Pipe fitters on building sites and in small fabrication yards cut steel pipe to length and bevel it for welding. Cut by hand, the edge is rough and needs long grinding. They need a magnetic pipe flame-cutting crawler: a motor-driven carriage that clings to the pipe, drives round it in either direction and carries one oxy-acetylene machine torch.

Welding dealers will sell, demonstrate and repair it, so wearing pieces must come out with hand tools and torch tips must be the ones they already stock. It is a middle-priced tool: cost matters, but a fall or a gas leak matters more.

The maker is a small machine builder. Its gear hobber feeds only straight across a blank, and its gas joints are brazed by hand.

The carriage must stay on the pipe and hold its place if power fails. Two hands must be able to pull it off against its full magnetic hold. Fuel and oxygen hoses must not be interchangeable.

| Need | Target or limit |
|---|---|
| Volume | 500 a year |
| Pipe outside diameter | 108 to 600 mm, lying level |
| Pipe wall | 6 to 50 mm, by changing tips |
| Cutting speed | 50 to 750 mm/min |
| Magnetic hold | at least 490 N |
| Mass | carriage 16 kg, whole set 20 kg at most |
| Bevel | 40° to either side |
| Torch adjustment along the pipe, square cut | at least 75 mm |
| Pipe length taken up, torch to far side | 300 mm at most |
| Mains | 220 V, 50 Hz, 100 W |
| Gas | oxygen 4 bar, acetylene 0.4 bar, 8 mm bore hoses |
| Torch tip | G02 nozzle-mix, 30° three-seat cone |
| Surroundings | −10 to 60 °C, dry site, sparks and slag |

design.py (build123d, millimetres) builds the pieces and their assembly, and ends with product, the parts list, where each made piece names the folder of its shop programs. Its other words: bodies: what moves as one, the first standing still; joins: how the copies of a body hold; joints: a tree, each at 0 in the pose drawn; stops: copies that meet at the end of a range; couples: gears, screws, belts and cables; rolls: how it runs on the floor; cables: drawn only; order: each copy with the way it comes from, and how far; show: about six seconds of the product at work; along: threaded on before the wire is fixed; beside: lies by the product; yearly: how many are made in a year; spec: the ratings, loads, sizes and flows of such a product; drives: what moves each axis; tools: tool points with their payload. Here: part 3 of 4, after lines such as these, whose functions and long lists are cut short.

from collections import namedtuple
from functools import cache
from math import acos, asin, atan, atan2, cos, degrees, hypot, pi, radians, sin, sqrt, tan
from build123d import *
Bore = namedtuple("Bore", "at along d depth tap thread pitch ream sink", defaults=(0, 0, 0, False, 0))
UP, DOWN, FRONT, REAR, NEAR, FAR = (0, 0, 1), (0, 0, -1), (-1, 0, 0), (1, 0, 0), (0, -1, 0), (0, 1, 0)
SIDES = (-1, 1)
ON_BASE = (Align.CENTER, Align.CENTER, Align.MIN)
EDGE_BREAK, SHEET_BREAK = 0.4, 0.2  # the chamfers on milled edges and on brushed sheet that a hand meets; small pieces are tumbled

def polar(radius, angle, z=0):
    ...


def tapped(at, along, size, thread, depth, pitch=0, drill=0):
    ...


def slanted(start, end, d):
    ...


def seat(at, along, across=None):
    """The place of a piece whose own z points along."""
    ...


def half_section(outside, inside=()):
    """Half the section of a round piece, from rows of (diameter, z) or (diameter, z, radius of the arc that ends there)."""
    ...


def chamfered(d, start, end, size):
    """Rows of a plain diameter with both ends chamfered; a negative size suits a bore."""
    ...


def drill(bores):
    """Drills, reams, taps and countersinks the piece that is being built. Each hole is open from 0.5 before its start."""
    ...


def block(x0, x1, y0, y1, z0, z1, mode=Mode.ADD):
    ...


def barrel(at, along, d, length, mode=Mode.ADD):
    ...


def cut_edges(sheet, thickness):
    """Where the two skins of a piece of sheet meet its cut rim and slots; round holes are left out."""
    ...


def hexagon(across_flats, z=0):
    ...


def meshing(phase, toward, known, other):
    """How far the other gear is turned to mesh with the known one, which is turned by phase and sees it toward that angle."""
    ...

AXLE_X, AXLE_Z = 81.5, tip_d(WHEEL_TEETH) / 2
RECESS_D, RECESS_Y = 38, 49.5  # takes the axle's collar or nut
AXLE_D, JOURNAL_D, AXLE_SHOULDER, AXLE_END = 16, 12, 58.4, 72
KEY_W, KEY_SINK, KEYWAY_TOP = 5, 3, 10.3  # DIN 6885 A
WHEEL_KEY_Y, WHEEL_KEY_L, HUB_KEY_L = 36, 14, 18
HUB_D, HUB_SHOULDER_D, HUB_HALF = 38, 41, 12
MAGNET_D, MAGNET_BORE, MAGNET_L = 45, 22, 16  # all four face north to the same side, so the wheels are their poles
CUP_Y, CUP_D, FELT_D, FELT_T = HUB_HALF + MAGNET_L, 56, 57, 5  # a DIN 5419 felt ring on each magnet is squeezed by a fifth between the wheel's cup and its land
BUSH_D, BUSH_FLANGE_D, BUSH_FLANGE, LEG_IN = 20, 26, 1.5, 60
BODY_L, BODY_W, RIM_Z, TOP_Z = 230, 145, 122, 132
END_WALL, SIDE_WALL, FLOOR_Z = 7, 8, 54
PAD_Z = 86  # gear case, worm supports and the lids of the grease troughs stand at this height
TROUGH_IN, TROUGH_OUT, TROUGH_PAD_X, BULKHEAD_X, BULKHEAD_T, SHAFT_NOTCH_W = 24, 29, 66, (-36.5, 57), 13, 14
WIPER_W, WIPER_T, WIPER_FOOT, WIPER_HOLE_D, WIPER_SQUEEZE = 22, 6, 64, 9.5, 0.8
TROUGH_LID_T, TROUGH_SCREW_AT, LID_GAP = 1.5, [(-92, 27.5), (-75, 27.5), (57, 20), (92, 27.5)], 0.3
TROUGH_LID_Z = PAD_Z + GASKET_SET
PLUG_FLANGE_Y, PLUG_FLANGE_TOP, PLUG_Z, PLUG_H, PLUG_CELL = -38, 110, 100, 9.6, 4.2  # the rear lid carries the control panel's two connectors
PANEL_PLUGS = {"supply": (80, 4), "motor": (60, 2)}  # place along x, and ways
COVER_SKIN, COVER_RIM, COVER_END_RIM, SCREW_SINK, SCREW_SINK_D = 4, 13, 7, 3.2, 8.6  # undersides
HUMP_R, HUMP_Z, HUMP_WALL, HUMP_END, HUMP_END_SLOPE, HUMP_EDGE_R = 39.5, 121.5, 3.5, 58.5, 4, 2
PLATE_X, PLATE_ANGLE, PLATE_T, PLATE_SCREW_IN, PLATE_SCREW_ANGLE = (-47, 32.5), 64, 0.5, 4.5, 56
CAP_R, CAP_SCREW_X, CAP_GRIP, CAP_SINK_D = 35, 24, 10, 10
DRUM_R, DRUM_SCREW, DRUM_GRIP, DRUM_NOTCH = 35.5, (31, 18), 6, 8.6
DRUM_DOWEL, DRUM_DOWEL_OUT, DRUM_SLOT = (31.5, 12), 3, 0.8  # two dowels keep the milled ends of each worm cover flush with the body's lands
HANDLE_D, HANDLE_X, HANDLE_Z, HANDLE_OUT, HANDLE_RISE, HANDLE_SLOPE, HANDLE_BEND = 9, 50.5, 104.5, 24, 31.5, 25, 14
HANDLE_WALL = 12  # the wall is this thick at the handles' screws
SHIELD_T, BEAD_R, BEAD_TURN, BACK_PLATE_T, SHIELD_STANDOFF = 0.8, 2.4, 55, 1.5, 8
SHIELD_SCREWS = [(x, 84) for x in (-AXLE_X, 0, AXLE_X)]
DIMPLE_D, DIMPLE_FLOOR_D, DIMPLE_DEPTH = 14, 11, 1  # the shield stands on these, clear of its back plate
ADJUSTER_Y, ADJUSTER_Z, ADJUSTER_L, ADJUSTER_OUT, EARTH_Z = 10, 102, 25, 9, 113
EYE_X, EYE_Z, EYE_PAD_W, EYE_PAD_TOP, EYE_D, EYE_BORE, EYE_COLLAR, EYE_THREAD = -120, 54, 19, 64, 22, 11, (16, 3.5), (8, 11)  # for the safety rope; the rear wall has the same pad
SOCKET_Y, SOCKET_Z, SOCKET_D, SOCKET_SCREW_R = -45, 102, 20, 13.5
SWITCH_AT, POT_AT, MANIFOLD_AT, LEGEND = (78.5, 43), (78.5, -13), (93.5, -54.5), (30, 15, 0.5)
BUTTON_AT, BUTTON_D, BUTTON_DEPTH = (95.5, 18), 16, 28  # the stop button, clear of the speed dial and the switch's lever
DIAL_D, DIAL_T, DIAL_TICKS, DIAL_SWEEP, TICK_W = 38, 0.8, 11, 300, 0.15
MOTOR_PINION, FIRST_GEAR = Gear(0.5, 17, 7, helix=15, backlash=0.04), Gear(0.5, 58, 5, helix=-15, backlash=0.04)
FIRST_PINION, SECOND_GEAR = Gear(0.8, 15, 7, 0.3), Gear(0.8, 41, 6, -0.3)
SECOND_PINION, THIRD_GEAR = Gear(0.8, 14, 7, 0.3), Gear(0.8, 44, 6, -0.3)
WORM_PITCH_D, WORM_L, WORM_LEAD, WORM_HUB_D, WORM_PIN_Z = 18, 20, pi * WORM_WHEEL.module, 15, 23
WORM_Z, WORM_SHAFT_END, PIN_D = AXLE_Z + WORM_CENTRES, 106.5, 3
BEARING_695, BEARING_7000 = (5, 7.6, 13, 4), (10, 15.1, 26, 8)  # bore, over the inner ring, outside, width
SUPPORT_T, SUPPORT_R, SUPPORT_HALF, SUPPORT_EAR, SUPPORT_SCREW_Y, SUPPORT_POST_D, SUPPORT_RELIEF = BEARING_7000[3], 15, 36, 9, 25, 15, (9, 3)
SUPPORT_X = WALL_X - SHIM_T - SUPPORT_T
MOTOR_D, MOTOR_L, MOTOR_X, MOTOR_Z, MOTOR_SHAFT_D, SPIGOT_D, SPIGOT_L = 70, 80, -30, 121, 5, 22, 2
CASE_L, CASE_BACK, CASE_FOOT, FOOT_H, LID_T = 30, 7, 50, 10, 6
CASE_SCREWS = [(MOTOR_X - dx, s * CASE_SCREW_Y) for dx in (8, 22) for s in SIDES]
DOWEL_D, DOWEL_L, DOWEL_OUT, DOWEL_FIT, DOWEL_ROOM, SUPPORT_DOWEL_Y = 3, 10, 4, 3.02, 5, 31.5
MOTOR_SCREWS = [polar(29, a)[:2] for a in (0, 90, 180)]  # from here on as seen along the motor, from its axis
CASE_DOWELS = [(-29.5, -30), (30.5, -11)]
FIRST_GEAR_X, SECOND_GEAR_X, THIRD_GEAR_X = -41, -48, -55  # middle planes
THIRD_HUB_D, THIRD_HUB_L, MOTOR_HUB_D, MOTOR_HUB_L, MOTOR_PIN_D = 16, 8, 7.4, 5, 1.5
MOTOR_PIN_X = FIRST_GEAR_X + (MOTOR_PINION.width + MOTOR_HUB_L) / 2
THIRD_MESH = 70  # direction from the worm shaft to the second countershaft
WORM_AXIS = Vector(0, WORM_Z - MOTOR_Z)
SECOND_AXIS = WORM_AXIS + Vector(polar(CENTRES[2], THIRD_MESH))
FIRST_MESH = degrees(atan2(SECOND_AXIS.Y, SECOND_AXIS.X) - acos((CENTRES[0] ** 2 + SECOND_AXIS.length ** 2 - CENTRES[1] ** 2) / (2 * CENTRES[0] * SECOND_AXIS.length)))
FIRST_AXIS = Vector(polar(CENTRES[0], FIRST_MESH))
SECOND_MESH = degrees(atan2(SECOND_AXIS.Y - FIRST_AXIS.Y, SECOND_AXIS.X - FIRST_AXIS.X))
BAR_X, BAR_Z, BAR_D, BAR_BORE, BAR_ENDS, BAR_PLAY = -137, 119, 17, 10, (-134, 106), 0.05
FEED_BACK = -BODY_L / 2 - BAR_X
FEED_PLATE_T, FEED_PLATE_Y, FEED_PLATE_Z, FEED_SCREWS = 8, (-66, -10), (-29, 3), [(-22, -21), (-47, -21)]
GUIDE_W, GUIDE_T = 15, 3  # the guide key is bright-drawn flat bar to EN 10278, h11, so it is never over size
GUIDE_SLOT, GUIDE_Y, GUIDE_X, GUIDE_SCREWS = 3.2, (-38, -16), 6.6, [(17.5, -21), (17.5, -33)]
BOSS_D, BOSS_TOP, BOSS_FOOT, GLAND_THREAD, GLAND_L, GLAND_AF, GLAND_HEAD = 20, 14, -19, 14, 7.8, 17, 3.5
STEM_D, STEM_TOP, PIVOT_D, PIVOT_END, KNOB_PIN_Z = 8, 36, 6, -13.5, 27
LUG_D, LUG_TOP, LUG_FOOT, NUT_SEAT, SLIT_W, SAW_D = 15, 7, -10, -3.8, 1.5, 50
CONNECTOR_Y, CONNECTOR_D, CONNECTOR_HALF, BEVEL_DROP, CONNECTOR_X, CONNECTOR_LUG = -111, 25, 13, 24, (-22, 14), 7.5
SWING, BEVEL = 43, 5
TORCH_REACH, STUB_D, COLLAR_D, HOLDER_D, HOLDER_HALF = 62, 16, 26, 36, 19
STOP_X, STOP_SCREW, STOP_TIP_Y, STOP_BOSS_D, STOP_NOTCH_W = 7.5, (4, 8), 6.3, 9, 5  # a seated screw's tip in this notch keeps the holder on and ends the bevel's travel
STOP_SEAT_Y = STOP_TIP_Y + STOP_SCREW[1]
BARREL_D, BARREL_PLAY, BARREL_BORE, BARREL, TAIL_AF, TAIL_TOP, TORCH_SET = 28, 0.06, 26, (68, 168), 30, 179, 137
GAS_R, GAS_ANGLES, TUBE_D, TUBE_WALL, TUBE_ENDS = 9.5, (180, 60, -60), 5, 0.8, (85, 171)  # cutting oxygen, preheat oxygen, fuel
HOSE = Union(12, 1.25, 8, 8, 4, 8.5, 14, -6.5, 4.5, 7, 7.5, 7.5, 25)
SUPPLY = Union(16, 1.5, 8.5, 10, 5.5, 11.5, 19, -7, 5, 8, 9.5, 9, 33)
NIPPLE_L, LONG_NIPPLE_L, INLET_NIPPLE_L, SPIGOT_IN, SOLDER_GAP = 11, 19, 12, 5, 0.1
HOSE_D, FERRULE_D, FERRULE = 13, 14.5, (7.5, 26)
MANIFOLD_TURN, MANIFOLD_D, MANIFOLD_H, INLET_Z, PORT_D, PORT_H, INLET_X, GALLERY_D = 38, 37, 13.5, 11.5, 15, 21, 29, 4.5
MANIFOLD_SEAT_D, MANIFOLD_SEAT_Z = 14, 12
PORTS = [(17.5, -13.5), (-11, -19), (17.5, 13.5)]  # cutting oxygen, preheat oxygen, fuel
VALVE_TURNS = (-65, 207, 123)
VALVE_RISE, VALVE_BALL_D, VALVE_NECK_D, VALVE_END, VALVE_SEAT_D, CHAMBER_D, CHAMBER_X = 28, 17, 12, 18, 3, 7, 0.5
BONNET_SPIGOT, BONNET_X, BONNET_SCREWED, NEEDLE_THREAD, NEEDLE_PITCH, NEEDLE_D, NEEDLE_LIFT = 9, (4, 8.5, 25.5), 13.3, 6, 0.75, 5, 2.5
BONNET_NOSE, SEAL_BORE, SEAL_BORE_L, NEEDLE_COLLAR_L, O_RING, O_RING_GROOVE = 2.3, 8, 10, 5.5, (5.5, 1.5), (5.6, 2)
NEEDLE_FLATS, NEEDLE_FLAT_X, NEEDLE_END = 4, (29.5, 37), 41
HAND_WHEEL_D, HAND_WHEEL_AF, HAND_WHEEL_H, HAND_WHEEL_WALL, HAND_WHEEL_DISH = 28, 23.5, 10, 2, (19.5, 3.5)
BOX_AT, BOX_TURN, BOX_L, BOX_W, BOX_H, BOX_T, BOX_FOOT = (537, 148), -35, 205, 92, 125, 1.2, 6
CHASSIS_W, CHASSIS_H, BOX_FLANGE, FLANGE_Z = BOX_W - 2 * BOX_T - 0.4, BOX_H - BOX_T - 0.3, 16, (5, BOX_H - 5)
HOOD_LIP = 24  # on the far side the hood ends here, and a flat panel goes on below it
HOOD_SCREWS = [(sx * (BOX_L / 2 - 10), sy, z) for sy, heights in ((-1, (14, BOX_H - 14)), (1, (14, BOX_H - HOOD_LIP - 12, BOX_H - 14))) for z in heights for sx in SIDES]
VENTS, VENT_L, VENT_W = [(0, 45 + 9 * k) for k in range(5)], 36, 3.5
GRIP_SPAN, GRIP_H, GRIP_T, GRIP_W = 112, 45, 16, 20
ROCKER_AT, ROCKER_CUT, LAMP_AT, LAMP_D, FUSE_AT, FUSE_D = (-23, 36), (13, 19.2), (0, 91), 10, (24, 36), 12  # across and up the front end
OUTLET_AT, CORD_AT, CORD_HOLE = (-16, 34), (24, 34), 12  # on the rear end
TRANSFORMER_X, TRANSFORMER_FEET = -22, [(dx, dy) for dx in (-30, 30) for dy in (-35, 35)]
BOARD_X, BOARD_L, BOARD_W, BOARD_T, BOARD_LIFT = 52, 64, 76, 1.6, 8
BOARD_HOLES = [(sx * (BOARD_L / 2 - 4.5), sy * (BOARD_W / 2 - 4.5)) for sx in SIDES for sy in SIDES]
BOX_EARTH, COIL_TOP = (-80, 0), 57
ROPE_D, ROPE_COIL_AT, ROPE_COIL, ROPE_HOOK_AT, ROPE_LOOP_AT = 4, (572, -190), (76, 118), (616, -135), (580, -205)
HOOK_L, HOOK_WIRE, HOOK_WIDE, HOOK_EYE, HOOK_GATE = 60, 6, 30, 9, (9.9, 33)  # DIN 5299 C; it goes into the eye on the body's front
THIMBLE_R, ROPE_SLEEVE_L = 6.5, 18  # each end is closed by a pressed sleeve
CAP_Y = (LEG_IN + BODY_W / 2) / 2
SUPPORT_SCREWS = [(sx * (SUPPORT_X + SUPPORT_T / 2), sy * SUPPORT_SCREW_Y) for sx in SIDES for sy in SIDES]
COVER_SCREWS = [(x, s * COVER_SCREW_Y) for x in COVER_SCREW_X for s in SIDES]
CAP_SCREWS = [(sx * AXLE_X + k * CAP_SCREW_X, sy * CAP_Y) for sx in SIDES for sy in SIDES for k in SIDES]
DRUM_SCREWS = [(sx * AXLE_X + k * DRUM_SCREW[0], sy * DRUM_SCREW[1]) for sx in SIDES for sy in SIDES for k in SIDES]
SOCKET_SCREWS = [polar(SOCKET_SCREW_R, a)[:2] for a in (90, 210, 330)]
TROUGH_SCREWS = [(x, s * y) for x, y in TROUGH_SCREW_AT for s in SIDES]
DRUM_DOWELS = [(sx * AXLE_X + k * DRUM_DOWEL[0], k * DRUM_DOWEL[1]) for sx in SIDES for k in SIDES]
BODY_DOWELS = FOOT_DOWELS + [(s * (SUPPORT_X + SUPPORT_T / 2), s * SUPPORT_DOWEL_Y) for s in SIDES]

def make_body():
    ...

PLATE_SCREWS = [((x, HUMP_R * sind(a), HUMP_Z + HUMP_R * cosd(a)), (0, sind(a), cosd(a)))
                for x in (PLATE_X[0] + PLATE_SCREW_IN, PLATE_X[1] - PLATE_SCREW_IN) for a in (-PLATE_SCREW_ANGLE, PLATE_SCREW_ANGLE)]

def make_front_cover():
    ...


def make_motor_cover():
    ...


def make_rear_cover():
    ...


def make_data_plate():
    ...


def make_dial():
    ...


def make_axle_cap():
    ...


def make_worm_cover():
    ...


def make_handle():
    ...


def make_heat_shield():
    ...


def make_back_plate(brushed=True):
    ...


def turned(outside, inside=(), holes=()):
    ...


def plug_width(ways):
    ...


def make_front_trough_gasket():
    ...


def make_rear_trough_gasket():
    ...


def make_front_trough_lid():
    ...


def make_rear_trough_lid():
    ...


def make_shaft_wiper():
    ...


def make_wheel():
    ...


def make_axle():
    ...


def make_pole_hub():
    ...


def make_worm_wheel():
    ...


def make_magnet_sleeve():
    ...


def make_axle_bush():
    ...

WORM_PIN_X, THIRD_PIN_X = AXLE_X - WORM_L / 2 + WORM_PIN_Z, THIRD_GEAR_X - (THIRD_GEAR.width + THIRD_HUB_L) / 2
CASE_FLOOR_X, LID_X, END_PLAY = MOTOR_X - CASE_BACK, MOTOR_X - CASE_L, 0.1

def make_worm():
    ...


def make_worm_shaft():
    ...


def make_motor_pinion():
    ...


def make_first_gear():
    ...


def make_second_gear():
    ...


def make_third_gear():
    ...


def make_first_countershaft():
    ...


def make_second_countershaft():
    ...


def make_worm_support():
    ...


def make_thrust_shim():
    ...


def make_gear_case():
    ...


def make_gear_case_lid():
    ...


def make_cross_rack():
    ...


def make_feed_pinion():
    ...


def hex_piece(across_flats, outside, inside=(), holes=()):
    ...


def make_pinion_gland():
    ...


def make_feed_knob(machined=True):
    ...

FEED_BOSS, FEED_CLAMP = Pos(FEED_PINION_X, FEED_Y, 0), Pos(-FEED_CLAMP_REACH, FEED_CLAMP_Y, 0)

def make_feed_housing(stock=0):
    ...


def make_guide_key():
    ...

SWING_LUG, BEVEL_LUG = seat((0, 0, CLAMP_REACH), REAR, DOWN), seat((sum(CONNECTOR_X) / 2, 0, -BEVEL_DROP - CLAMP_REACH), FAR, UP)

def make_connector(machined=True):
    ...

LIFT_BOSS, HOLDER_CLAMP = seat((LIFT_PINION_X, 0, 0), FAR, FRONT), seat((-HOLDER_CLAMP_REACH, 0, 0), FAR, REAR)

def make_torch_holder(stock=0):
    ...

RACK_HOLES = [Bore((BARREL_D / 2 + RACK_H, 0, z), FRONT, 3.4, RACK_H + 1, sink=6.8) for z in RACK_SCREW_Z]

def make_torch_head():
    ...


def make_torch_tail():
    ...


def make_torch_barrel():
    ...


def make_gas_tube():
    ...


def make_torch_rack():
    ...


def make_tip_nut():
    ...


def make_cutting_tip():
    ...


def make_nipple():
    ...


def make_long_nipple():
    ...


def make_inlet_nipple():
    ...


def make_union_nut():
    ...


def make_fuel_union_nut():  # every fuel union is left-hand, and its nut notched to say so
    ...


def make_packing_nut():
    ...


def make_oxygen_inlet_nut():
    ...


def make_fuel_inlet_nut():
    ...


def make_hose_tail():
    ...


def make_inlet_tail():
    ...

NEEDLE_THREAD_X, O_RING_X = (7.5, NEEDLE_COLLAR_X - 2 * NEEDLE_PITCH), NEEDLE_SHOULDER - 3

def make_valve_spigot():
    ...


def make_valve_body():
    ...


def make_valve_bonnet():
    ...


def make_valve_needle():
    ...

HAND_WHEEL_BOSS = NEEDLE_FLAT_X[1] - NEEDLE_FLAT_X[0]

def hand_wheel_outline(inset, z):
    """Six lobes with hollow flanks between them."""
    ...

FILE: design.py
def make_hand_wheel():
    (dish, depth), draft = HAND_WHEEL_DISH, 0.25
    floor = HAND_WHEEL_H - depth
    with BuildPart() as wheel:
        loft([hand_wheel_outline(inset, z) for inset, z in ((draft, 0), (0, HAND_WHEEL_H))], ruled=True)
        loft([hand_wheel_outline(HAND_WHEEL_WALL + inset, z) for inset, z in ((0, 0), (draft, floor - HAND_WHEEL_WALL))], ruled=True, mode=Mode.SUBTRACT)
        revolve(half_section([(dish - 1.5, floor), (dish, HAND_WHEEL_H)]), Axis.Z, mode=Mode.SUBTRACT)
        revolve(half_section([(9.2, 0), (9.6, floor), (9.2, HAND_WHEEL_BOSS)]), Axis.Z)
        with BuildSketch():
            Circle(NEEDLE_D / 2 + 0.1)
            Rectangle(NEEDLE_FLATS + 0.15, NEEDLE_FLATS + 0.15, mode=Mode.INTERSECT)
        extrude(amount=HAND_WHEEL_H, mode=Mode.SUBTRACT)
    return wheel.part


MANIFOLD_HOLES = [Bore((0, 0, MANIFOLD_SEAT_Z), DOWN, 6.6, MANIFOLD_SEAT_Z + 1)]
MANIFOLD_HOLES += [Bore((x, y, PORT_H), DOWN, d, depth) for d, depth in ((HOSE.spigot + SOLDER_GAP, SPIGOT_IN + 0.2), (GALLERY_D, PORT_H - INLET_Z + 1)) for x, y in PORTS]
MANIFOLD_HOLES += [Bore((INLET_X, y, INLET_Z), FRONT, SUPPLY.spigot + SOLDER_GAP, SPIGOT_IN + 0.2) for _, y in PORTS[::2]]
MANIFOLD_HOLES += [slanted((INLET_X - SPIGOT_IN, start[1], INLET_Z), (*end, INLET_Z), GALLERY_D) for start, end in ((PORTS[0], PORTS[1]), (PORTS[2], PORTS[2]))]


def make_manifold(machined=True):
    with BuildPart() as manifold:
        Cylinder(MANIFOLD_D / 2, MANIFOLD_H, align=ON_BASE)
        fillet(manifold.edges().sort_by(Axis.Z)[-1], MANIFOLD_H - INLET_Z)
        barrel((0, 0, MANIFOLD_SEAT_Z), UP, MANIFOLD_SEAT_D, MANIFOLD_H, Mode.SUBTRACT)
        for x, y in PORTS:
            barrel((x, y, 0), UP, PORT_D, PORT_H)
        for x, y in PORTS[::2]:
            barrel((x - 7, y, INLET_Z), REAR, PORT_D - 0.6, INLET_X - x + 7)
        link = Vector(PORTS[1]) - Vector(PORTS[0])
        barrel((*PORTS[0], INLET_Z), link, 11, link.length)
        drill(MANIFOLD_HOLES if machined else [])
    return manifold.part


# ================================================================ power box
def channel(width, height, thickness):
    """A U of sheet, open toward +y, bent at one thickness inside."""
    with BuildSketch() as section:
        RectangleRounded(width, 2 * height, 2 * thickness, align=(Align.CENTER, Align.MIN))
        with Locations((0, thickness)):
            RectangleRounded(width - 2 * thickness, 2 * height, thickness, align=(Align.CENTER, Align.MIN), mode=Mode.SUBTRACT)
        Rectangle(2 * width, height, align=(Align.CENTER, Align.MIN), mode=Mode.INTERSECT)
    return section.sketch


CHASSIS_HOLES = [(TRANSFORMER_X + x, y, 4.5) for x, y in TRANSFORMER_FEET] + [(BOARD_X + x, y, 3.4) for x, y in BOARD_HOLES] + [(*BOX_EARTH, 4.5)]
PILOT_D = 2.3
END_HOLES = {-1: [(*LAMP_AT, LAMP_D + 0.2), (*FUSE_AT, FUSE_D + 0.2)],
             1: [(*OUTLET_AT, SOCKET_D + 0.5), (*CORD_AT, CORD_HOLE + 0.2), *[(OUTLET_AT[0] + y, OUTLET_AT[1] + z, PILOT_D) for y, z in SOCKET_SCREWS]]}


def make_chassis():
    with BuildPart() as chassis:
        extrude(Plane.XZ * channel(BOX_L, CHASSIS_H, BOX_T), CHASSIS_W / 2 - 2 * BOX_T, both=True)
        for s in SIDES:
            ends = Plane(origin=(s * BOX_L / 2, 0, FLANGE_Z[0]), x_dir=(0, s, 0), z_dir=UP)
            extrude(ends * channel(CHASSIS_W, BOX_FLANGE, BOX_T), FLANGE_Z[1] - FLANGE_Z[0], UP)
            for y, z, d in END_HOLES[s]:
                barrel((s * BOX_L / 2, y, z), (-s, 0, 0), d, BOX_T, Mode.SUBTRACT)
        chamfer([e for e in cut_edges(chassis.part, BOX_T) if e.length > BOX_FLANGE], SHEET_BREAK)  # the short ones lie under the hood
        with Locations((-BOX_L / 2, *ROCKER_AT)):
            Box(4 * BOX_T, *ROCKER_CUT, mode=Mode.SUBTRACT)
        for x, s, z in HOOD_SCREWS:
            barrel((x, 0, z), (0, s, 0), PILOT_D, BOX_W, Mode.SUBTRACT)
        for x, y, d in CHASSIS_HOLES:
            barrel((x, y, 0), UP, d, BOX_T, Mode.SUBTRACT)
    return chassis.part


def pierce_side(side):
    with BuildSketch(Plane.XZ) as holes:
        with Locations(*[(x, z) for x, s, z in HOOD_SCREWS if s == side]):
            Circle(3.4 / 2)
        with Locations(*VENTS):
            SlotOverall(VENT_L, VENT_W)
    extrude(holes.sketch, BOX_W, (0, side, 0), mode=Mode.SUBTRACT)


def make_side_panel(brushed=True):
    with BuildPart() as panel:
        block(-BOX_L / 2, BOX_L / 2, BOX_W / 2 - BOX_T, BOX_W / 2, 0, BOX_H - HOOD_LIP - 0.5)
        pierce_side(1)
        if brushed:
            chamfer(cut_edges(panel.part, BOX_T), SHEET_BREAK)
    return panel.part


def make_hood():
    with BuildPart() as hood:
        extrude(Plane(origin=(0, 0, BOX_H), x_dir=NEAR, z_dir=REAR) * channel(BOX_W, BOX_H, BOX_T), BOX_L / 2, both=True)
        block(-BOX_L, BOX_L, 0, BOX_W, 0, BOX_H - HOOD_LIP, Mode.SUBTRACT)
        for s in SIDES:
            pierce_side(s)
            barrel((s * GRIP_SPAN / 2, 0, BOX_H), DOWN, 5.5, BOX_T, Mode.SUBTRACT)
        chamfer(cut_edges(hood.part, BOX_T), SHEET_BREAK)
    return hood.part


def make_control_board():
    with BuildPart() as board:
        Box(BOARD_L, BOARD_W, BOARD_T, align=ON_BASE)
        with Locations(*BOARD_HOLES):
            Hole(3.2 / 2)
    return board.part


# ================================================================ bought parts
CAP_HEADS, NUTS = {4: (7, 3), 5: (8.5, 4), 6: (10, 5)}, {4: (7, 3.2), 5: (8, 4.7), 6: (10, 5.2), 8: (13, 4), 12: (17, 3), 16: (24, 8)}
PAN_HEADS = {2.5: (5, 2.1), 2.9: (5.5, 2.4), 3: (5.6, 2.4), 4: (8, 3.1)}


def shank(size, length):
    return [(0.78 * size, -length), (size, 0.11 * size - length), (size, 0)]


@cache
def make_cap_screw(size, length):
    head, key = CAP_HEADS[size]
    with BuildPart() as screw:
        revolve(half_section(shank(size, length) + [(head, 0), (head, 0.9 * size), (0.9 * head, size)]), Axis.Z)
        extrude(hexagon(key, size), 0.55 * size, DOWN, mode=Mode.SUBTRACT)
    return screw.part


@cache
def make_pan_screw(size, length):
    head, height = PAN_HEADS[size]
    with BuildPart() as screw:
        revolve(half_section(shank(size, length) + [(head, 0), (head, 0.45 * height), (0.6 * head, height, 0.4 * head)]), Axis.Z)
        with Locations(*[Location((0, 0, height), (0, 0, a)) for a in (0, 90)]):
            Box(0.5 * head, 0.11 * head, 1.1 * height, mode=Mode.SUBTRACT)
    return screw.part


def make_rack_screw():
    with BuildPart() as screw:
        revolve(half_section([(2.4, -10), (3, -9.7), (3, -1.86), (6.72, 0)]), Axis.Z)
        extrude(hexagon(2), 1.3, DOWN, mode=Mode.SUBTRACT)
    return screw.part


@cache
def make_set_screw(size, length):
    with BuildPart() as screw:
        revolve(half_section(shank(size, length)), Axis.Z)
        extrude(hexagon(size / 2), 0.6 * size, DOWN, mode=Mode.SUBTRACT)
    return screw.part


@cache
def make_nut(size):
    across, height = NUTS[size]
    return hex_piece(across, [(across, 0), (across * 1.16, 0.06 * across), (across * 1.16, height - 0.06 * across), (across, height)], [(size, 0), (size, height)])


@cache
def make_dome_nut():
    (across, height), dome = NUTS[4], 3.3
    rows = [(across, 0), (across * 1.16, 0.06 * across), (across * 1.16, height - 0.06 * across), (across, height), (2 * dome, height), (2 * dome, 8 - dome), (0, 8, dome)]
    return hex_piece(across, rows, [(4, 0), (4, 4.8), (0, 4.8)])


@cache
def make_o_ring():
    with BuildPart() as ring:
        Torus(sum(O_RING) / 2, O_RING[1] / 2)
    return ring.part


@cache
def make_ring(bore, outside, height):
    return turned([(outside, 0), (outside, height)], [(bore, 0), (bore, height)])


LUG_T, LUG_BARREL_D, LUG_END, TOOTHED_T, SPRING_WASHERS = 0.75, 3.3, 11, 0.6, {4: (4.1, 7.6, 0.9), 5: (5.1, 9.2, 1.2)}


@cache
def make_earth_lug(size):
    with BuildPart() as lug:
        with BuildSketch():
            Circle(4)
            Rectangle(6.8, 2.8, align=(Align.MIN, Align.CENTER))
            Circle((size + 0.3) / 2, mode=Mode.SUBTRACT)
        extrude(amount=LUG_T)
        for d, mode in ((LUG_BARREL_D, Mode.ADD), (LUG_BARREL_D - 2 * LUG_T, Mode.SUBTRACT)):
            barrel((LUG_END, 0, LUG_BARREL_D / 2), FRONT, d, 4.8, mode)
    return lug.part


@cache
def make_dowel():
    return turned(chamfered(DOWEL_D, 0, DOWEL_L, 0.3))


@cache
def make_spring_pin(length, d=PIN_D):
    return turned(chamfered(d, -length / 2, length / 2, 0.1 * d), [(0.6 * d, -length / 2), (0.6 * d, length / 2)])


@cache
def make_key(length):
    with BuildPart() as key:
        with BuildSketch(Plane.YZ):
            SlotOverall(length, KEY_W, rotation=90)
        extrude(amount=KEY_W)
    return key.part


def make_wing_screw():
    with BuildPart() as screw:
        revolve(half_section(shank(6, 16) + [(10.5, 0), (10.5, 1.5), (9.5, 1.5), (8.5, 17), (5, 19)]), Axis.Z)
        with BuildSketch(Plane.XZ):
            for s in SIDES:
                with Locations((s * 8.5, 19)):
                    SlotOverall(19, 10.5, rotation=90 - s * 48)
        extrude(amount=1.2, both=True)
    return screw.part


def make_ferrule():
    with BuildPart() as ferrule:
        start, end = FERRULE
        revolve(half_section([(FERRULE_D - 2, start), (FERRULE_D, start + 1), (FERRULE_D, end)], [(HOSE.shank, start), (HOSE.shank, start + 1.5), (HOSE_D, start + 1.5), (HOSE_D, end)]), Axis.Z)
        for a in range(0, 360, 60):
            with BuildSketch(Plane(origin=polar(FERRULE_D / 2 - 0.45, a, (start + end) / 2), x_dir=UP, z_dir=polar(1, a))):
                SlotOverall(13, 3.4)
            extrude(amount=1, mode=Mode.SUBTRACT)
    return ferrule.part


MOTOR_THREADS = [tapped((*polar(29, a)[:2], 0), UP, 4, 11, 12) for a in range(0, 360, 90)]
MOTOR_SHAFT_END = FIRST_GEAR_X - MOTOR_PINION.width / 2 - MOTOR_X


def make_motor_stator():
    rows = [(SPIGOT_D - 0.03, -SPIGOT_L), (SPIGOT_D - 0.03, 0), (MOTOR_D, 0), (MOTOR_D, 60), (MOTOR_D - 4, 60), (MOTOR_D - 4, MOTOR_L - 3), (MOTOR_D - 10, MOTOR_L)]
    bore = [(MOTOR_SHAFT_D + 0.06, -SPIGOT_L), (MOTOR_SHAFT_D + 0.06, 8), (41, 8), (41, 68), (MOTOR_SHAFT_D + 0.06, 68), (MOTOR_SHAFT_D + 0.06, MOTOR_L)]
    return turned(rows, bore, MOTOR_THREADS)


def make_motor_rotor():
    d = MOTOR_SHAFT_D
    return turned([(d - 0.6, MOTOR_SHAFT_END), (d, MOTOR_SHAFT_END + 0.3), (d, 8.1), (12, 8.1), (12, 12), (40, 12), (40, 54), (22, 54), (22, 67.9), (d, 67.9), (d, MOTOR_L - 2)],
                  holes=[Bore((d / 2, 0, MOTOR_PIN_X - MOTOR_X), FRONT, MOTOR_PIN_D, d + 1)])


def make_switch():
    with BuildPart() as switch:
        block(-14.5, 14.5, -9.5, 9.5, -20, 0)
        barrel((0, 0, 0), UP, 12, 11)
        with Locations(*[(x, y, -24) for x in (-9.5, 0, 9.5) for y in (-5.25, 5.25)]):
            Box(0.8, 6.3, 8)
        barrel((0, 0, 4), UP, 5, 8, Mode.SUBTRACT)
    return switch.part


def make_switch_lever():
    return turned([(0, 4), (3, 6, 2.2), (3, 24), (0, 25.5, 1.6)])


def make_switch_boot():
    return turned([(22, 0), (22, 4), (19, 5), (17, 9), (8.5, 13, 7), (7.5, 23), (0, 26.5, 4)], [(12, 0), (12, 7.5), (7, 11), (3, 14), (3, 21.6), (0, 21.6)])


def make_potentiometer():
    with BuildPart() as pot:
        revolve(half_section([(24, -10), (24, 0), (8, 0), (8, 8)], [(0, -10), (0, -5), (6.05, -5), (6.05, 8)]), Axis.Z)
        with Locations(*[(x, -15, -2) for x in (-7.5, 0, 7.5)]):
            Box(3, 14, 0.8)
    return pot.part


def make_potentiometer_shaft():
    return turned([(6, -5), (6, 20)])


def make_panel_nut():
    return hex_piece(11, [(12.7, 0), (12.7, 2.5)], [(8, 0), (8, 2.5)])

def make_speed_knob():
    with BuildPart() as knob:
        revolve(half_section([(25, 0), (25, 2.5), (22, 4), (21, 16), (17, 16), (17, 15.4)], [(14, 0), (14, 3.5), (6, 3.5), (6, 14.5), (0, 14.5), (0, 15.4)]), Axis.Z)
        with Locations((0, 0, 4)), PolarLocations(14.5, 8, 22.5):
            Cylinder(4.5, 13, align=ON_BASE, mode=Mode.SUBTRACT)
        with BuildSketch():
            Polygon((11, -3), (15, 0), (11, 3), align=None)  # the pointer
        extrude(amount=2.5)
        block(2, 12, -0.4, 0.4, 15, 16, Mode.SUBTRACT)
    return knob.part


def make_stop_button():
    return turned([(14.5, -BUTTON_DEPTH), (14.5, -12), (BUTTON_D, -12), (BUTTON_D, 0), (20, 0), (20, 3), (14, 3), (14, 10), (30, 12), (30, 17), (0, 22, 25)])


def make_legend_plate():
    with BuildPart() as plate:
        with BuildSketch():
            RectangleRounded(*LEGEND[:2], 1)
            Circle(12.2 / 2, mode=Mode.SUBTRACT)
        extrude(amount=LEGEND[2])
    return plate.part


def contacts(start, end, mode):
    for a in range(90, 450, 72):
        barrel(polar(4.5, a, start), UP, 2, end - start, mode)


def make_socket(pins):
    """The carriage's inlet has pins; the box's outlet, which may be live, has sleeves sunk in its insert."""
    with BuildPart() as socket:
        revolve(half_section([(16, -10), (16, -7), (SOCKET_D, -7), (SOCKET_D, 0), (34, 0), (34, 2), (SOCKET_D, 2), (SOCKET_D, 13)], [(0, -10), (0, 3), (16, 3), (16, 13)]), Axis.Z)
        with Locations(*SOCKET_SCREWS):
            Hole(3.4 / 2)
        if not pins:
            barrel((0, 0, 3), UP, 13.9, 9.5)
        contacts(3, 10 if pins else 13, Mode.ADD if pins else Mode.SUBTRACT)
    return socket.part


def make_cable_plug(pins):
    with BuildPart() as plug:
        revolve(half_section([(15.9, 3), (15.9, 13), (22.5, 13), (22.5, 22), (19, 22), (19, 34), (22, 34), (22, 42), (12, 52)]), Axis.Z)
        if pins:
            barrel((0, 0, 3), UP, 14, 9.6, Mode.SUBTRACT)
        contacts(5.5 if pins else 3, 13 if pins else 11, Mode.ADD if pins else Mode.SUBTRACT)
    return plug.part


HOUSING_BACK, HOUSING_MOUTH, PLUG_END = -11, 10, 19


def make_panel_housing(ways):
    half, top = plug_width(ways) / 2, PLUG_H / 2
    with BuildPart() as housing:
        block(-half, half, -top, top, HOUSING_BACK, HOUSING_MOUTH)
        block(-half - 2, half + 2, -top, top, 0, 1.5)
        block(-half - 0.6, half + 0.6, -1.5, 1.5, -4, -TROUGH_LID_T)  # latches
        block(-1.5, 1.5, top, top + 0.7, 6, 8)  # the plug's catch
        block(1 - half, half - 1, 1 - top, top - 1, 2, HOUSING_MOUTH, Mode.SUBTRACT)
        block(-0.5, 0.5, -top, 2 - top, 2, HOUSING_MOUTH)  # key
    return housing.part


def make_panel_plug(ways):
    half, top = plug_width(ways) / 2, PLUG_H / 2
    with BuildPart() as plug:
        block(1.05 - half, half - 1.05, 1.05 - top, top - 1.05, 2, HOUSING_MOUTH)
        block(-0.55, 0.55, -top, 2.05 - top, 2, HOUSING_MOUTH, Mode.SUBTRACT)
        block(-half, half, -top, top, HOUSING_MOUTH, PLUG_END)
        block(-1.5, 1.5, top + 0.8, top + 1.7, 4.5, PLUG_END - 1)  # latch, with its root and its hook
        block(-1.5, 1.5, top, top + 1, 13, 14.5)
        block(-1.5, 1.5, top + 0.1, top + 1, 4.5, 6)
    return plug.part


def make_carry_grip():
    with BuildPart() as grip:
        extrude(Plane(origin=(0, 0, GRIP_H), x_dir=FRONT, z_dir=NEAR) * channel(GRIP_SPAN + GRIP_T, GRIP_H, GRIP_T), GRIP_W / 2, both=True)
        fillet([e for e in grip.edges() if abs(abs(e.center().Y) - GRIP_W / 2) < 0.01 and e.center().Z > 0.1], 3)
        drill([tapped((s * GRIP_SPAN / 2, 0, 0), UP, 5, 10, 11) for s in SIDES])
    return grip.part


def make_transformer():
    with BuildPart() as transformer:
        block(-21.75, 21.75, -42, 42, 1.5, 71.5)  # EI 84 core, 43.5 thick
        block(-36, 36, -27, 27, 16, COIL_TOP)
        fillet(transformer.edges().filter_by(Axis.Z).filter_by(lambda e: abs(e.center().X) > 30), 8)
        block(-36, 36, -42, 42, 0, 1.5)
        with Locations(*TRANSFORMER_FEET):
            Hole(4.5 / 2)
    return transformer.part


def make_rocker_switch():
    with BuildPart() as rocker:
        block(-ROCKER_CUT[0] / 2, ROCKER_CUT[0] / 2, -ROCKER_CUT[1] / 2, ROCKER_CUT[1] / 2, -16, 0)
        block(-7.5, 7.5, -10.5, 10.5, 0, 2)
        for s in SIDES:
            block(-3, 3, s * 9, s * (ROCKER_CUT[1] / 2 + 0.5), -4, -BOX_T)  # latches
        with BuildSketch(Plane.YZ):
            Polygon((-7.5, 2), (7.5, 2), (7.5, 6), (0, 3.5), (-7.5, 3), align=None)
        extrude(amount=5, both=True)
    return rocker.part


def make_pilot_lamp():
    return turned([(8, -24), (8, -10), (LAMP_D, -10), (LAMP_D, 0), (14, 0), (14, 2), (11.5, 2), (11.5, 5), (0, 9, 6.5)])


def make_fuse_holder():
    return turned([(10, -30), (10, -10), (FUSE_D, -10), (FUSE_D, 0), (16, 0), (16, 3), (13, 3), (12, 11)])


@cache
def make_thin_nut(size, across):
    return hex_piece(across, [(across * 1.16, 0), (across * 1.16, 3)], [(size, 0), (size, 3)])


def make_cord_gland():
    return hex_piece(15, [(CORD_HOLE, -8), (CORD_HOLE, 0), (17.4, 0), (17.4, 3.5), (12, 3.5), (12, 5.5), (16.8, 5.5), (16.8, 17), (12, 22)], [(7, -8), (7, 22)])


@cache
def make_board_pillar():
    return hex_piece(5.5, [(6.4, 0), (6.4, BOARD_LIFT)], [(3, 0), (3, BOARD_LIFT)])


def make_mains_plug():
    with BuildPart() as plug:
        revolve(half_section([(32, 0), (32, 14), (14, 30), (11, 45)]), Axis.Z)
        with Locations((0, 0, -9)), PolarLocations(8, 3):
            Box(6.3, 1.5, 18)
    return plug.part


def make_eye_screw():
    wire = (EYE_D - EYE_BORE) / 2
    with BuildPart() as eye:
        revolve(half_section(shank(*EYE_THREAD) + [(EYE_COLLAR[0], 0), (EYE_COLLAR[0], 2), (EYE_COLLAR[0] - 3, EYE_COLLAR[1]), (wire + 1, EYE_COLLAR[1] + 2.5)]), Axis.Z)
        with Locations(Location((0, 0, EYE_COLLAR[1] + EYE_D / 2 - 1), (90, 0, 0))):
            Torus((EYE_D - wire) / 2, wire / 2)
    return eye.part


HOOK_SMALL_R, HOOK_BIG_R = (HOOK_EYE + HOOK_WIRE) / 2, (HOOK_WIDE - HOOK_WIRE) / 2


def make_rope_hook():
    small, big, (low, tip) = HOOK_SMALL_R, HOOK_BIG_R, HOOK_GATE
    high = HOOK_L - 1.5 * HOOK_WIRE - big
    turn = 180 + 2 * degrees(atan2(big - small, high - HOOK_EYE / 2))
    with BuildPart() as hook:
        with BuildLine(Plane.XZ):
            Line((small, tip), (small, high))
            top, end = CenterArc((small - big, high), big, 0, turn), CenterArc((0, HOOK_EYE / 2), small, turn, 360 - turn)
            Line(top @ 1, end @ 0)
            Line(end @ 1, (small, low))
        with BuildSketch(Plane((small, 0, low))):
            Circle(HOOK_WIRE / 2)
        sweep()
    return hook.part


def make_hook_gate():  # sprung shut
    return turned(chamfered(HOOK_WIRE + 1, *HOOK_GATE, 1))


def make_rope_thimble():
    with BuildPart() as thimble:
        Torus(THIMBLE_R, ROPE_D / 2, rotation=(90, 0, 0))
        barrel((0, 0, THIMBLE_R), UP, 2 * ROPE_D, ROPE_SLEEVE_L)
    return thimble.part


def make_rope_sleeve():
    with BuildPart() as sleeve:
        with BuildSketch():
            SlotCenterToCenter(ROPE_D, ROPE_D + 3)
            SlotCenterToCenter(ROPE_D, ROPE_D, mode=Mode.SUBTRACT)
        extrude(amount=ROPE_SLEEVE_L)
    return sleeve.part


def make_foot():
    return turned([(13.4, -BOX_FOOT), (16, 0)])


# ================================================================ where the groups stand
def along_x(x, axis, turn=0):
    """On a shaft of the travel drive, whose place is given from the motor's axis."""
    return seat((x, axis.X, MOTOR_Z + axis.Y), REAR, FAR) * Rot(0, 0, turn)


MOTOR_AXIS = Vector(0, 0)
AXLES = [seat((s * AXLE_X, 0, AXLE_Z), FAR, UP) for s in SIDES]
FLIP = Rot(180, 0, 0)
WORMS = [seat((s * (AXLE_X - WORM_L / 2), 0, WORM_Z), (s, 0, 0), DOWN) for s in SIDES]
SUPPORTS = [seat((s * SUPPORT_X, 0, WORM_Z), (s, 0, 0), (0, s, 0)) for s in SIDES]
THIRD_TURN = -90
SECOND_PINION_TURN = meshing(THIRD_TURN, THIRD_MESH, THIRD_GEAR, SECOND_PINION)
CASE = along_x(MOTOR_X, MOTOR_AXIS)
SHAFTS = (FIRST_AXIS, SECOND_AXIS)
SHIELD = seat((0, -BODY_W / 2 - SHIELD_STANDOFF, 0), NEAR, REAR)
FEED = Pos(BAR_X, 0, BAR_Z)
CONNECTOR = FEED * Pos(0, CONNECTOR_Y, 0) * Rot(0, SWING, 0)
HOLDER = CONNECTOR * Pos(-TORCH_REACH, 0, -BEVEL_DROP) * Rot(-BEVEL, 0, 0)
TORCH = HOLDER * Pos(0, 0, -TORCH_SET)
FEEDS = [FEED * FEED_BOSS, HOLDER * LIFT_BOSS]
CLAMPS = [FEED * FEED_CLAMP, HOLDER * HOLDER_CLAMP]
MANIFOLD = Location((*MANIFOLD_AT, TOP_Z), (0, 0, MANIFOLD_TURN))
OUTLETS = [MANIFOLD * Pos(x, y, PORT_H + NIPPLE_L) for x, y in PORTS]
INLETS = [MANIFOLD * seat((INLET_X + INLET_NIPPLE_L, y, INLET_Z), REAR, FAR) for _, y in PORTS[::2]]
VALVES = [outlet * Location((0, 0, VALVE_RISE), (0, 0, turn - MANIFOLD_TURN)) for outlet, turn in zip(OUTLETS, VALVE_TURNS)]
STEMS = [valve * seat((0, 0, 0), REAR, FAR) for valve in VALVES]
TORCH_UNIONS = [TORCH * Location(polar(GAS_R, a, TAIL_TOP + length), (0, 0, a)) for a, length in zip(GAS_ANGLES, (NIPPLE_L, LONG_NIPPLE_L, NIPPLE_L))]
VALVE_UNIONS = [valve * Pos(0, 0, VALVE_END) for valve in VALVES]
PANEL_Z = TOP_Z - COVER_SKIN
BOX = Location((*BOX_AT, BOX_FOOT), (0, 0, BOX_TURN))
SOCKETS = [seat((BODY_L / 2, SOCKET_Y, SOCKET_Z), REAR, FAR), BOX * seat((BOX_L / 2, *OUTLET_AT), REAR, FAR)]
LAMP, FUSE, ROCKER = (BOX * seat((-BOX_L / 2, *at), FRONT, NEAR) for at in (LAMP_AT, FUSE_AT, ROCKER_AT))
CORD = BOX * seat((BOX_L / 2, *CORD_AT), REAR, FAR)
BOARD = BOX * Pos(BOARD_X, 0, BOX_T + BOARD_LIFT)
MAINS_PLUG = BOX * seat((-125, 150, 16 - BOX_FOOT), REAR)
BOX_BOLTS = [BOX * Pos(TRANSFORMER_X + x, y, 0) for x, y in TRANSFORMER_FEET]
EARTH_BOLT = BOX * Pos(*BOX_EARTH, 0)
BOX_LUGS = [EARTH_BOLT * Location((0, 0, BOX_T + NUTS[4][1] + k * LUG_T), (0, 0, turn)) for k, turn in enumerate((90, -90))]
BODY_LUG = seat((-BODY_L / 2 + END_WALL + TOOTHED_T, 0, EARTH_Z), REAR, NEAR)
THIMBLE = seat((*ROPE_HOOK_AT, THIMBLE_R + ROPE_D / 2), FAR, UP)
ROPE_HOOK = THIMBLE * Location((-0.4, 0, -1.2), (0, 185, 90)) * Pos(0, 0, HOOK_WIRE / 2)
ROPE_LOOP = seat((*ROPE_LOOP_AT, ROPE_D / 2 + 1.5), NEAR, REAR)
PANEL_HOUSINGS = {name: seat((x, PLUG_FLANGE_Y, PLUG_Z), FAR, FRONT) for name, (x, _) in PANEL_PLUGS.items()}

if __name__ == "__main__":
    wheel, bush, sleeve, magnet = make_wheel(), make_axle_bush(), make_magnet_sleeve(), make_ring(MAGNET_BORE, MAGNET_D, MAGNET_L)
    axle, hub, worm_wheel, worm, support = make_axle(), make_pole_hub(), make_worm_wheel(), make_worm(), make_worm_support()
    cap, drum, handle, pinion, gland, knob = make_axle_cap(), make_worm_cover(), make_handle(), make_feed_pinion(), make_pinion_gland(), make_feed_knob()
    short_nipple, union_nut, hose_tail, ferrule, hand_wheel = make_nipple(), make_union_nut(), make_hose_tail(), make_ferrule(), make_hand_wheel()
    valve_body, valve_spigot, bonnet, needle, shim = make_valve_body(), make_valve_spigot(), make_valve_bonnet(), make_valve_needle(), make_thrust_shim()
    wing_screw, washer, fuel_nut, wiper = make_wing_screw(), make_ring(5.3, 10, 1), make_fuel_union_nut(), make_shaft_wiper()
    small_inner, small_outer = make_ring(*BEARING_695[:2], BEARING_695[3]), make_ring(BEARING_695[1] + 0.1, *BEARING_695[2:])
    large_inner, large_outer = make_ring(*BEARING_7000[:2], BEARING_7000[3]), make_ring(BEARING_7000[1] + 0.1, *BEARING_7000[2:])
    small_bearings = [along_x(x, axis) for x in (CASE_FLOOR_X, LID_X - BEARING_695[3]) for axis in SHAFTS]
    halves = [place * side for place in AXLES for side in (FLIP, Pos())]
    roots = [(k * HANDLE_X, s) for s in SIDES for k in SIDES]
    hose_ends = VALVE_UNIONS + TORCH_UNIONS
    unions = hose_ends + OUTLETS  # every third carries fuel
    across = Rot(0, 90, 0)
    assembly = Compound(children=[
        Pos() * make_body(),  # Body-1
        Pos() * make_front_cover(),  # Front cover-1
        Pos() * make_motor_cover(),  # Motor cover-1
        Pos() * make_rear_cover(),  # Rear cover-1
        *[Pos(x, y, TOP_Z - SCREW_SINK) * make_pan_screw(4, 16) for x, y in COVER_SCREWS],  # Cover screw
        Pos(0, 0, HUMP_Z) * make_data_plate(),  # Data plate-1
        *[seat(at, way) * Pos(0, 0, PLATE_T) * make_pan_screw(2.5, 4) for at, way in PLATE_SCREWS],  # Plate screw
        *[Location((0, s * (BODY_W / 2 + 1), HANDLE_Z), (0, 0, 90 - 90 * s)) * handle for s in SIDES],  # Handle
        *[seat((x, s * BODY_W / 2, HANDLE_Z), (0, s, 0)) * make_ring(5.3, 15, 1) for x, s in roots],  # Handle washer
        *[seat((x, s * (BODY_W / 2 - HANDLE_WALL), HANDLE_Z), (0, -s, 0)) * make_cap_screw(5, 20) for x, s in roots],  # Handle screw
        *[SHIELD * Pos(x, z, -SHIELD_STANDOFF) * make_ring(5.3, 10, SHIELD_STANDOFF) for x, z in SHIELD_SCREWS],  # Shield spacer
        SHIELD * make_back_plate(),  # Back plate-1
        SHIELD * Pos(0, 0, BACK_PLATE_T + DIMPLE_DEPTH) * make_heat_shield(),  # Heat shield-1
        *[SHIELD * Pos(x, z, BACK_PLATE_T + SHIELD_T) * washer for x, z in SHIELD_SCREWS],  # Shield washer
        *[SHIELD * Pos(x, z, BACK_PLATE_T + SHIELD_T + 1) * make_cap_screw(5, 20) for x, z in SHIELD_SCREWS],  # Shield screw
        seat((EYE_X, 0, EYE_Z), FRONT, UP) * make_eye_screw(),  # Eye screw-1
        seat((-BODY_L / 2, 0, EARTH_Z), FRONT) * make_cap_screw(5, 16),  # Earth stud-1
        seat((BODY_L / 2, 0, EARTH_Z), REAR) * make_cap_screw(5, 8),  # Rear wall screw-1
        BODY_LUG * Pos(0, 0, -TOOTHED_T) * make_ring(5.3, 10, TOOTHED_T),  # Earth lock washer-1
        BODY_LUG * make_earth_lug(5),  # Earth lug-1
        BODY_LUG * Pos(0, 0, LUG_T) * make_ring(*SPRING_WASHERS[5]),  # Earth spring washer-1
        BODY_LUG * Pos(0, 0, LUG_T + SPRING_WASHERS[5][2]) * make_nut(5),  # Earth nut-1
        *[place * axle for place in AXLES],  # Axle
        *[place * wheel for place in halves],  # Wheel
        *[place * Pos(AXLE_D / 2 - KEY_SINK, 0, WHEEL_KEY_Y) * make_key(WHEEL_KEY_L) for place in halves],  # Wheel key
        *[place * Pos(0, 0, HUB_HALF) * sleeve for place in halves],  # Magnet sleeve
        *[place * Pos(0, 0, HUB_HALF) * magnet for place in halves],  # Magnet
        *[place * Pos(0, 0, CUP_Y - FELT_T) * make_ring(MAGNET_D, FELT_D, FELT_T) for place in halves],  # Felt ring
        *[place * Pos(AXLE_D / 2 - KEY_SINK, 0, 0) * make_key(HUB_KEY_L) for place in AXLES],  # Hub key
        *[place * hub for place in AXLES],  # Pole hub
        *[place * worm_wheel for place in AXLES],  # Worm wheel
        *[place * Pos(0, 0, RECESS_Y) * make_nut(16) for place in AXLES],  # Axle nut
        *[place * Location((0, 0, LEG_IN), (0, 0, 180)) * bush for place in halves],  # Axle bush
        *[Pos(sx * AXLE_X, sy * CAP_Y, AXLE_Z) * cap for sx in SIDES for sy in SIDES],  # Axle cap
        *[seat((x, y, AXLE_Z - CAP_GRIP), DOWN) * make_cap_screw(5, 20) for x, y in CAP_SCREWS],  # Cap screw
        *[Pos(x, y, AXLE_Z - DRUM_DOWEL_OUT) * make_dowel() for x, y in DRUM_DOWELS],  # Worm cover dowel
        *[Pos(s * AXLE_X, 0, AXLE_Z) * drum for s in SIDES],  # Worm cover
        *[seat((x, y, AXLE_Z - DRUM_GRIP), DOWN) * make_cap_screw(4, 12) for x, y in DRUM_SCREWS],  # Worm cover screw
        along_x(0, WORM_AXIS, THIRD_TURN) * make_worm_shaft(),  # Worm shaft-1
        along_x(THIRD_GEAR_X, WORM_AXIS, THIRD_TURN) * make_third_gear(),  # Third gear-1
        *[place * worm for place in WORMS],  # Worm
        *[Pos(x, 0, WORM_Z) * make_spring_pin(14) for x in (-WORM_PIN_X, THIRD_PIN_X, WORM_PIN_X)],  # Drive pin
        *[along_x(x - WIPER_T / 2, WORM_AXIS) * wiper for x in BULKHEAD_X],  # Shaft wiper
        *[Pos(x, y, PAD_Z + DOWEL_OUT - DOWEL_L) * make_dowel() for x, y in BODY_DOWELS],  # Body dowel
        Pos(0, 0, PAD_Z) * make_front_trough_gasket(),  # Front trough gasket-1
        Pos(0, 0, PAD_Z) * make_rear_trough_gasket(),  # Rear trough gasket-1
        Pos(0, 0, TROUGH_LID_Z) * make_front_trough_lid(),  # Front trough lid-1
        Pos(0, 0, TROUGH_LID_Z) * make_rear_trough_lid(),  # Rear trough lid-1
        *[Pos(x, y, TROUGH_LID_Z + TROUGH_LID_T) * make_pan_screw(4, 8) for x, y in TROUGH_SCREWS],  # Trough screw
        PANEL_HOUSINGS["supply"] * make_panel_housing(PANEL_PLUGS["supply"][1]),  # Supply housing-1
        PANEL_HOUSINGS["supply"] * make_panel_plug(PANEL_PLUGS["supply"][1]),  # Supply plug-1
        PANEL_HOUSINGS["motor"] * make_panel_housing(PANEL_PLUGS["motor"][1]),  # Motor housing-1
        PANEL_HOUSINGS["motor"] * make_panel_plug(PANEL_PLUGS["motor"][1]),  # Motor plug-1
        *[place * support for place in SUPPORTS],  # Worm support
        *[place * Pos(0, 0, SUPPORT_T) * shim for place in SUPPORTS],  # Thrust shim
        *[place * large_outer for place in SUPPORTS],  # Worm bearing outer
        *[place * large_inner for place in SUPPORTS],  # Worm bearing inner
        *[Pos(x, y, PAD_Z + SUPPORT_EAR) * make_cap_screw(4, 16) for x, y in SUPPORT_SCREWS],  # Support screw
        *[seat((s * (BODY_L / 2 + ADJUSTER_OUT), -s * ADJUSTER_Y, ADJUSTER_Z), (s, 0, 0)) * make_set_screw(8, ADJUSTER_L) for s in SIDES],  # Adjusting screw
        *[seat((s * BODY_L / 2, -s * ADJUSTER_Y, ADJUSTER_Z), (s, 0, 0), UP) * make_nut(8) for s in SIDES],  # Lock nut
        CASE * make_motor_stator(),  # Motor stator-1
        CASE * make_motor_rotor(),  # Motor rotor-1
        CASE * make_gear_case(),  # Gear case-1
        CASE * Pos(0, 0, -CASE_L) * make_gear_case_lid(),  # Gear case lid-1
        *[CASE * Pos(x, y, -CASE_L - DOWEL_OUT) * make_dowel() for x, y in CASE_DOWELS],  # Case dowel
        *[CASE * seat((x, y, -CASE_L - LID_T), DOWN) * make_cap_screw(4, 45) for x, y in MOTOR_SCREWS],  # Motor screw
        *[Pos(x, y, PAD_Z + FOOT_H) * make_cap_screw(4, 16) for x, y in CASE_SCREWS],  # Case screw
        *[place * small_outer for place in small_bearings],  # Case bearing outer
        *[place * small_inner for place in small_bearings],  # Case bearing inner
        along_x(FIRST_GEAR_X, MOTOR_AXIS) * FLIP * make_motor_pinion(),  # Motor pinion-1
        along_x(MOTOR_PIN_X, MOTOR_AXIS) * across * make_spring_pin(8, MOTOR_PIN_D),  # Motor pin-1
        along_x(FIRST_GEAR_X, FIRST_AXIS, meshing(0, FIRST_MESH, MOTOR_PINION, FIRST_GEAR)) * make_first_gear(),  # First gear-1
        along_x(0, FIRST_AXIS) * make_first_countershaft(),  # First countershaft-1
        along_x(SECOND_GEAR_X, SECOND_AXIS, meshing(0, SECOND_MESH, FIRST_PINION, SECOND_GEAR)) * make_second_gear(),  # Second gear-1
        along_x(0, SECOND_AXIS, SECOND_PINION_TURN) * make_second_countershaft(),  # Second countershaft-1
        Pos(*SWITCH_AT, PANEL_Z) * make_switch(),  # Direction switch-1
        Pos(*SWITCH_AT, PANEL_Z) * make_switch_lever(),  # Switch lever-1
        Pos(*SWITCH_AT, TOP_Z) * make_legend_plate(),  # Legend plate-1
        Pos(*SWITCH_AT, TOP_Z + LEGEND[2]) * make_switch_boot(),  # Switch boot-1
        Location((*POT_AT, PANEL_Z), (0, 0, 90)) * make_potentiometer(),  # Potentiometer-1
        Pos(*POT_AT, PANEL_Z) * make_potentiometer_shaft(),  # Potentiometer shaft-1
        Pos(*POT_AT, TOP_Z) * make_dial(),  # Dial-1
        Pos(*POT_AT, TOP_Z + DIAL_T) * make_panel_nut(),  # Potentiometer nut-1
        Location((*POT_AT, TOP_Z + 1.5), (0, 0, DIAL_SWEEP / 2)) * make_speed_knob(),  # Speed knob-1
        Pos(*BUTTON_AT, TOP_Z) * make_stop_button(),  # Stop button-1
        Pos(*BUTTON_AT, PANEL_Z - 3) * make_thin_nut(BUTTON_D, 19),  # Stop button nut-1
        SOCKETS[0] * make_socket(True),  # Socket-1
        *[SOCKETS[0] * Pos(x, y, 2) * make_pan_screw(3, 8) for x, y in SOCKET_SCREWS],  # Socket screw
        SOCKETS[0] * make_cable_plug(False),  # Cable plug-1
        FEED * make_feed_housing(),  # Feed housing-1
        *[FEED * seat((FEED_BACK - FEED_PLATE_T, y, z), FRONT) * make_cap_screw(6, 16) for y, z in FEED_SCREWS],  # Feed screw
        FEED * make_guide_key(),  # Guide key-1
        *[FEED * Pos(x, y, GUIDE_T / 2) * make_pan_screw(3, 8) for x, y in GUIDE_SCREWS],  # Guide screw
        FEED * seat((0, 0, 0), FAR, FRONT) * make_cross_rack(),  # Cross rack-1
        *[place * pinion for place in FEEDS],  # Feed pinion
        *[place * Pos(0, 0, BOSS_TOP) * gland for place in FEEDS],  # Pinion gland
        *[place * knob for place in FEEDS],  # Feed knob
        *[place * Pos(0, 0, KNOB_PIN_Z) * across * make_spring_pin(14) for place in FEEDS],  # Knob pin
        CONNECTOR * make_connector(),  # Connector-1
        CONNECTOR * seat((STOP_X, STOP_SEAT_Y, -BEVEL_DROP), FAR) * make_cap_screw(*STOP_SCREW),  # Stop screw-1
        HOLDER * make_torch_holder(),  # Torch holder-1
        *[place * Location((0, 0, LUG_TOP), (0, 0, turn)) * wing_screw for place, turn in zip(CLAMPS, (-70, 30))],  # Wing screw
        *[CONNECTOR * lug * Location((0, 0, CONNECTOR_LUG), (0, 0, turn)) * wing_screw for lug, turn in ((SWING_LUG, 20), (BEVEL_LUG, 90))],  # Wing screw
        *[place * Pos(0, 0, NUT_SEAT - NUTS[6][1]) * make_nut(6) for place in CLAMPS],  # Clamp nut
        TORCH * make_torch_head(),  # Torch head-1
        TORCH * make_torch_barrel(),  # Torch barrel-1
        TORCH * make_torch_tail(),  # Torch tail-1
        *[TORCH * Pos(polar(GAS_R, a)) * make_gas_tube() for a in GAS_ANGLES],  # Gas tube
        TORCH * make_torch_rack(),  # Torch rack-1
        *[TORCH * seat(hole.at, REAR) * make_rack_screw() for hole in RACK_HOLES],  # Rack screw
        TORCH * make_cutting_tip(),  # Cutting tip-1
        TORCH * make_tip_nut(),  # Tip nut-1
        TORCH_UNIONS[1] * make_long_nipple(),  # Long nipple-1
        *[place * short_nipple for place in OUTLETS[:2] + TORCH_UNIONS[:1]],  # Nipple
        *[place * short_nipple for place in (OUTLETS[2], TORCH_UNIONS[2])],  # Fuel nipple
        MANIFOLD * make_manifold(),  # Manifold-1
        MANIFOLD * Pos(0, 0, MANIFOLD_SEAT_Z) * make_cap_screw(6, 20),  # Manifold screw-1
        INLETS[0] * make_inlet_nipple(),  # Oxygen inlet nipple-1
        INLETS[1] * make_inlet_nipple(),  # Fuel inlet nipple-1
        *[place * make_inlet_tail() for place in INLETS],  # Inlet tail
        INLETS[0] * make_oxygen_inlet_nut(),  # Oxygen inlet nut-1
        INLETS[1] * make_fuel_inlet_nut(),  # Fuel inlet nut-1
        *[place * valve_spigot for place in OUTLETS],  # Valve spigot
        *[place * valve_body for place in VALVES[:2]],  # Valve body
        VALVES[2] * valve_body,  # Fuel valve body-1
        *[place * bonnet for place in STEMS],  # Valve bonnet
        *[place * needle for place in STEMS],  # Valve needle
        *[place * Pos(0, 0, O_RING_X) * make_o_ring() for place in STEMS],  # Valve O-ring
        *[place * Pos(0, 0, BONNET_X[2] - HOSE.floor) * make_packing_nut() for place in STEMS],  # Packing nut

        *[place * Pos(0, 0, NEEDLE_FLAT_X[0]) * hand_wheel for place in STEMS[:2]],  # Oxygen hand wheel
        STEMS[2] * Pos(0, 0, NEEDLE_FLAT_X[0]) * hand_wheel,  # Fuel hand wheel-1
        *[place * Pos(0, 0, NEEDLE_FLAT_X[1]) * make_dome_nut() for place in STEMS],  # Hand wheel nut
        *[place * union_nut for k, place in enumerate(unions) if k % 3 < 2],  # Union nut
        *[place * fuel_nut for place in unions[2::3]],  # Fuel union nut
        *[place * hose_tail for place in hose_ends],  # Hose tail
        *[place * ferrule for place in hose_ends],  # Ferrule
        BOX * make_chassis(),  # Box chassis-1
        BOX * make_hood(),  # Box hood-1
        BOX * make_side_panel(),  # Box side panel-1
        *[BOX * seat((x, s * BOX_W / 2, z), (0, s, 0)) * make_pan_screw(2.9, 6.5) for x, s, z in HOOD_SCREWS],  # Hood screw
        BOX * Pos(0, 0, BOX_H) * make_carry_grip(),  # Carry grip-1
        *[BOX * seat((s * GRIP_SPAN / 2, 0, BOX_H - BOX_T), DOWN) * make_cap_screw(5, 8) for s in SIDES],  # Grip screw
        *[BOX * Pos(sx * (BOX_L / 2 - 12), sy * (BOX_W / 2 - 14), 0) * make_foot() for sx in SIDES for sy in SIDES],  # Box foot
        BOX * Pos(TRANSFORMER_X, 0, BOX_T) * make_transformer(),  # Transformer-1
        *[place * FLIP * make_pan_screw(4, 8) for place in BOX_BOLTS],  # Box bolt
        *[place * Pos(0, 0, BOX_T + 1.5) * make_nut(4) for place in BOX_BOLTS],  # Box nut
        EARTH_BOLT * FLIP * make_pan_screw(4, 12),  # Box earth stud-1
        *[place * make_earth_lug(4) for place in BOX_LUGS],  # Box earth lug
        BOX_LUGS[1] * Pos(0, 0, LUG_T) * make_ring(*SPRING_WASHERS[4]),  # Box spring washer-1
        *[place * make_nut(4) for place in (EARTH_BOLT * Pos(0, 0, BOX_T), BOX_LUGS[1] * Pos(0, 0, LUG_T + SPRING_WASHERS[4][2]))],  # Box earth nut
        BOARD * make_control_board(),  # Control board-1
        *[BOARD * Pos(x, y, -BOARD_LIFT) * make_board_pillar() for x, y in BOARD_HOLES],  # Board pillar
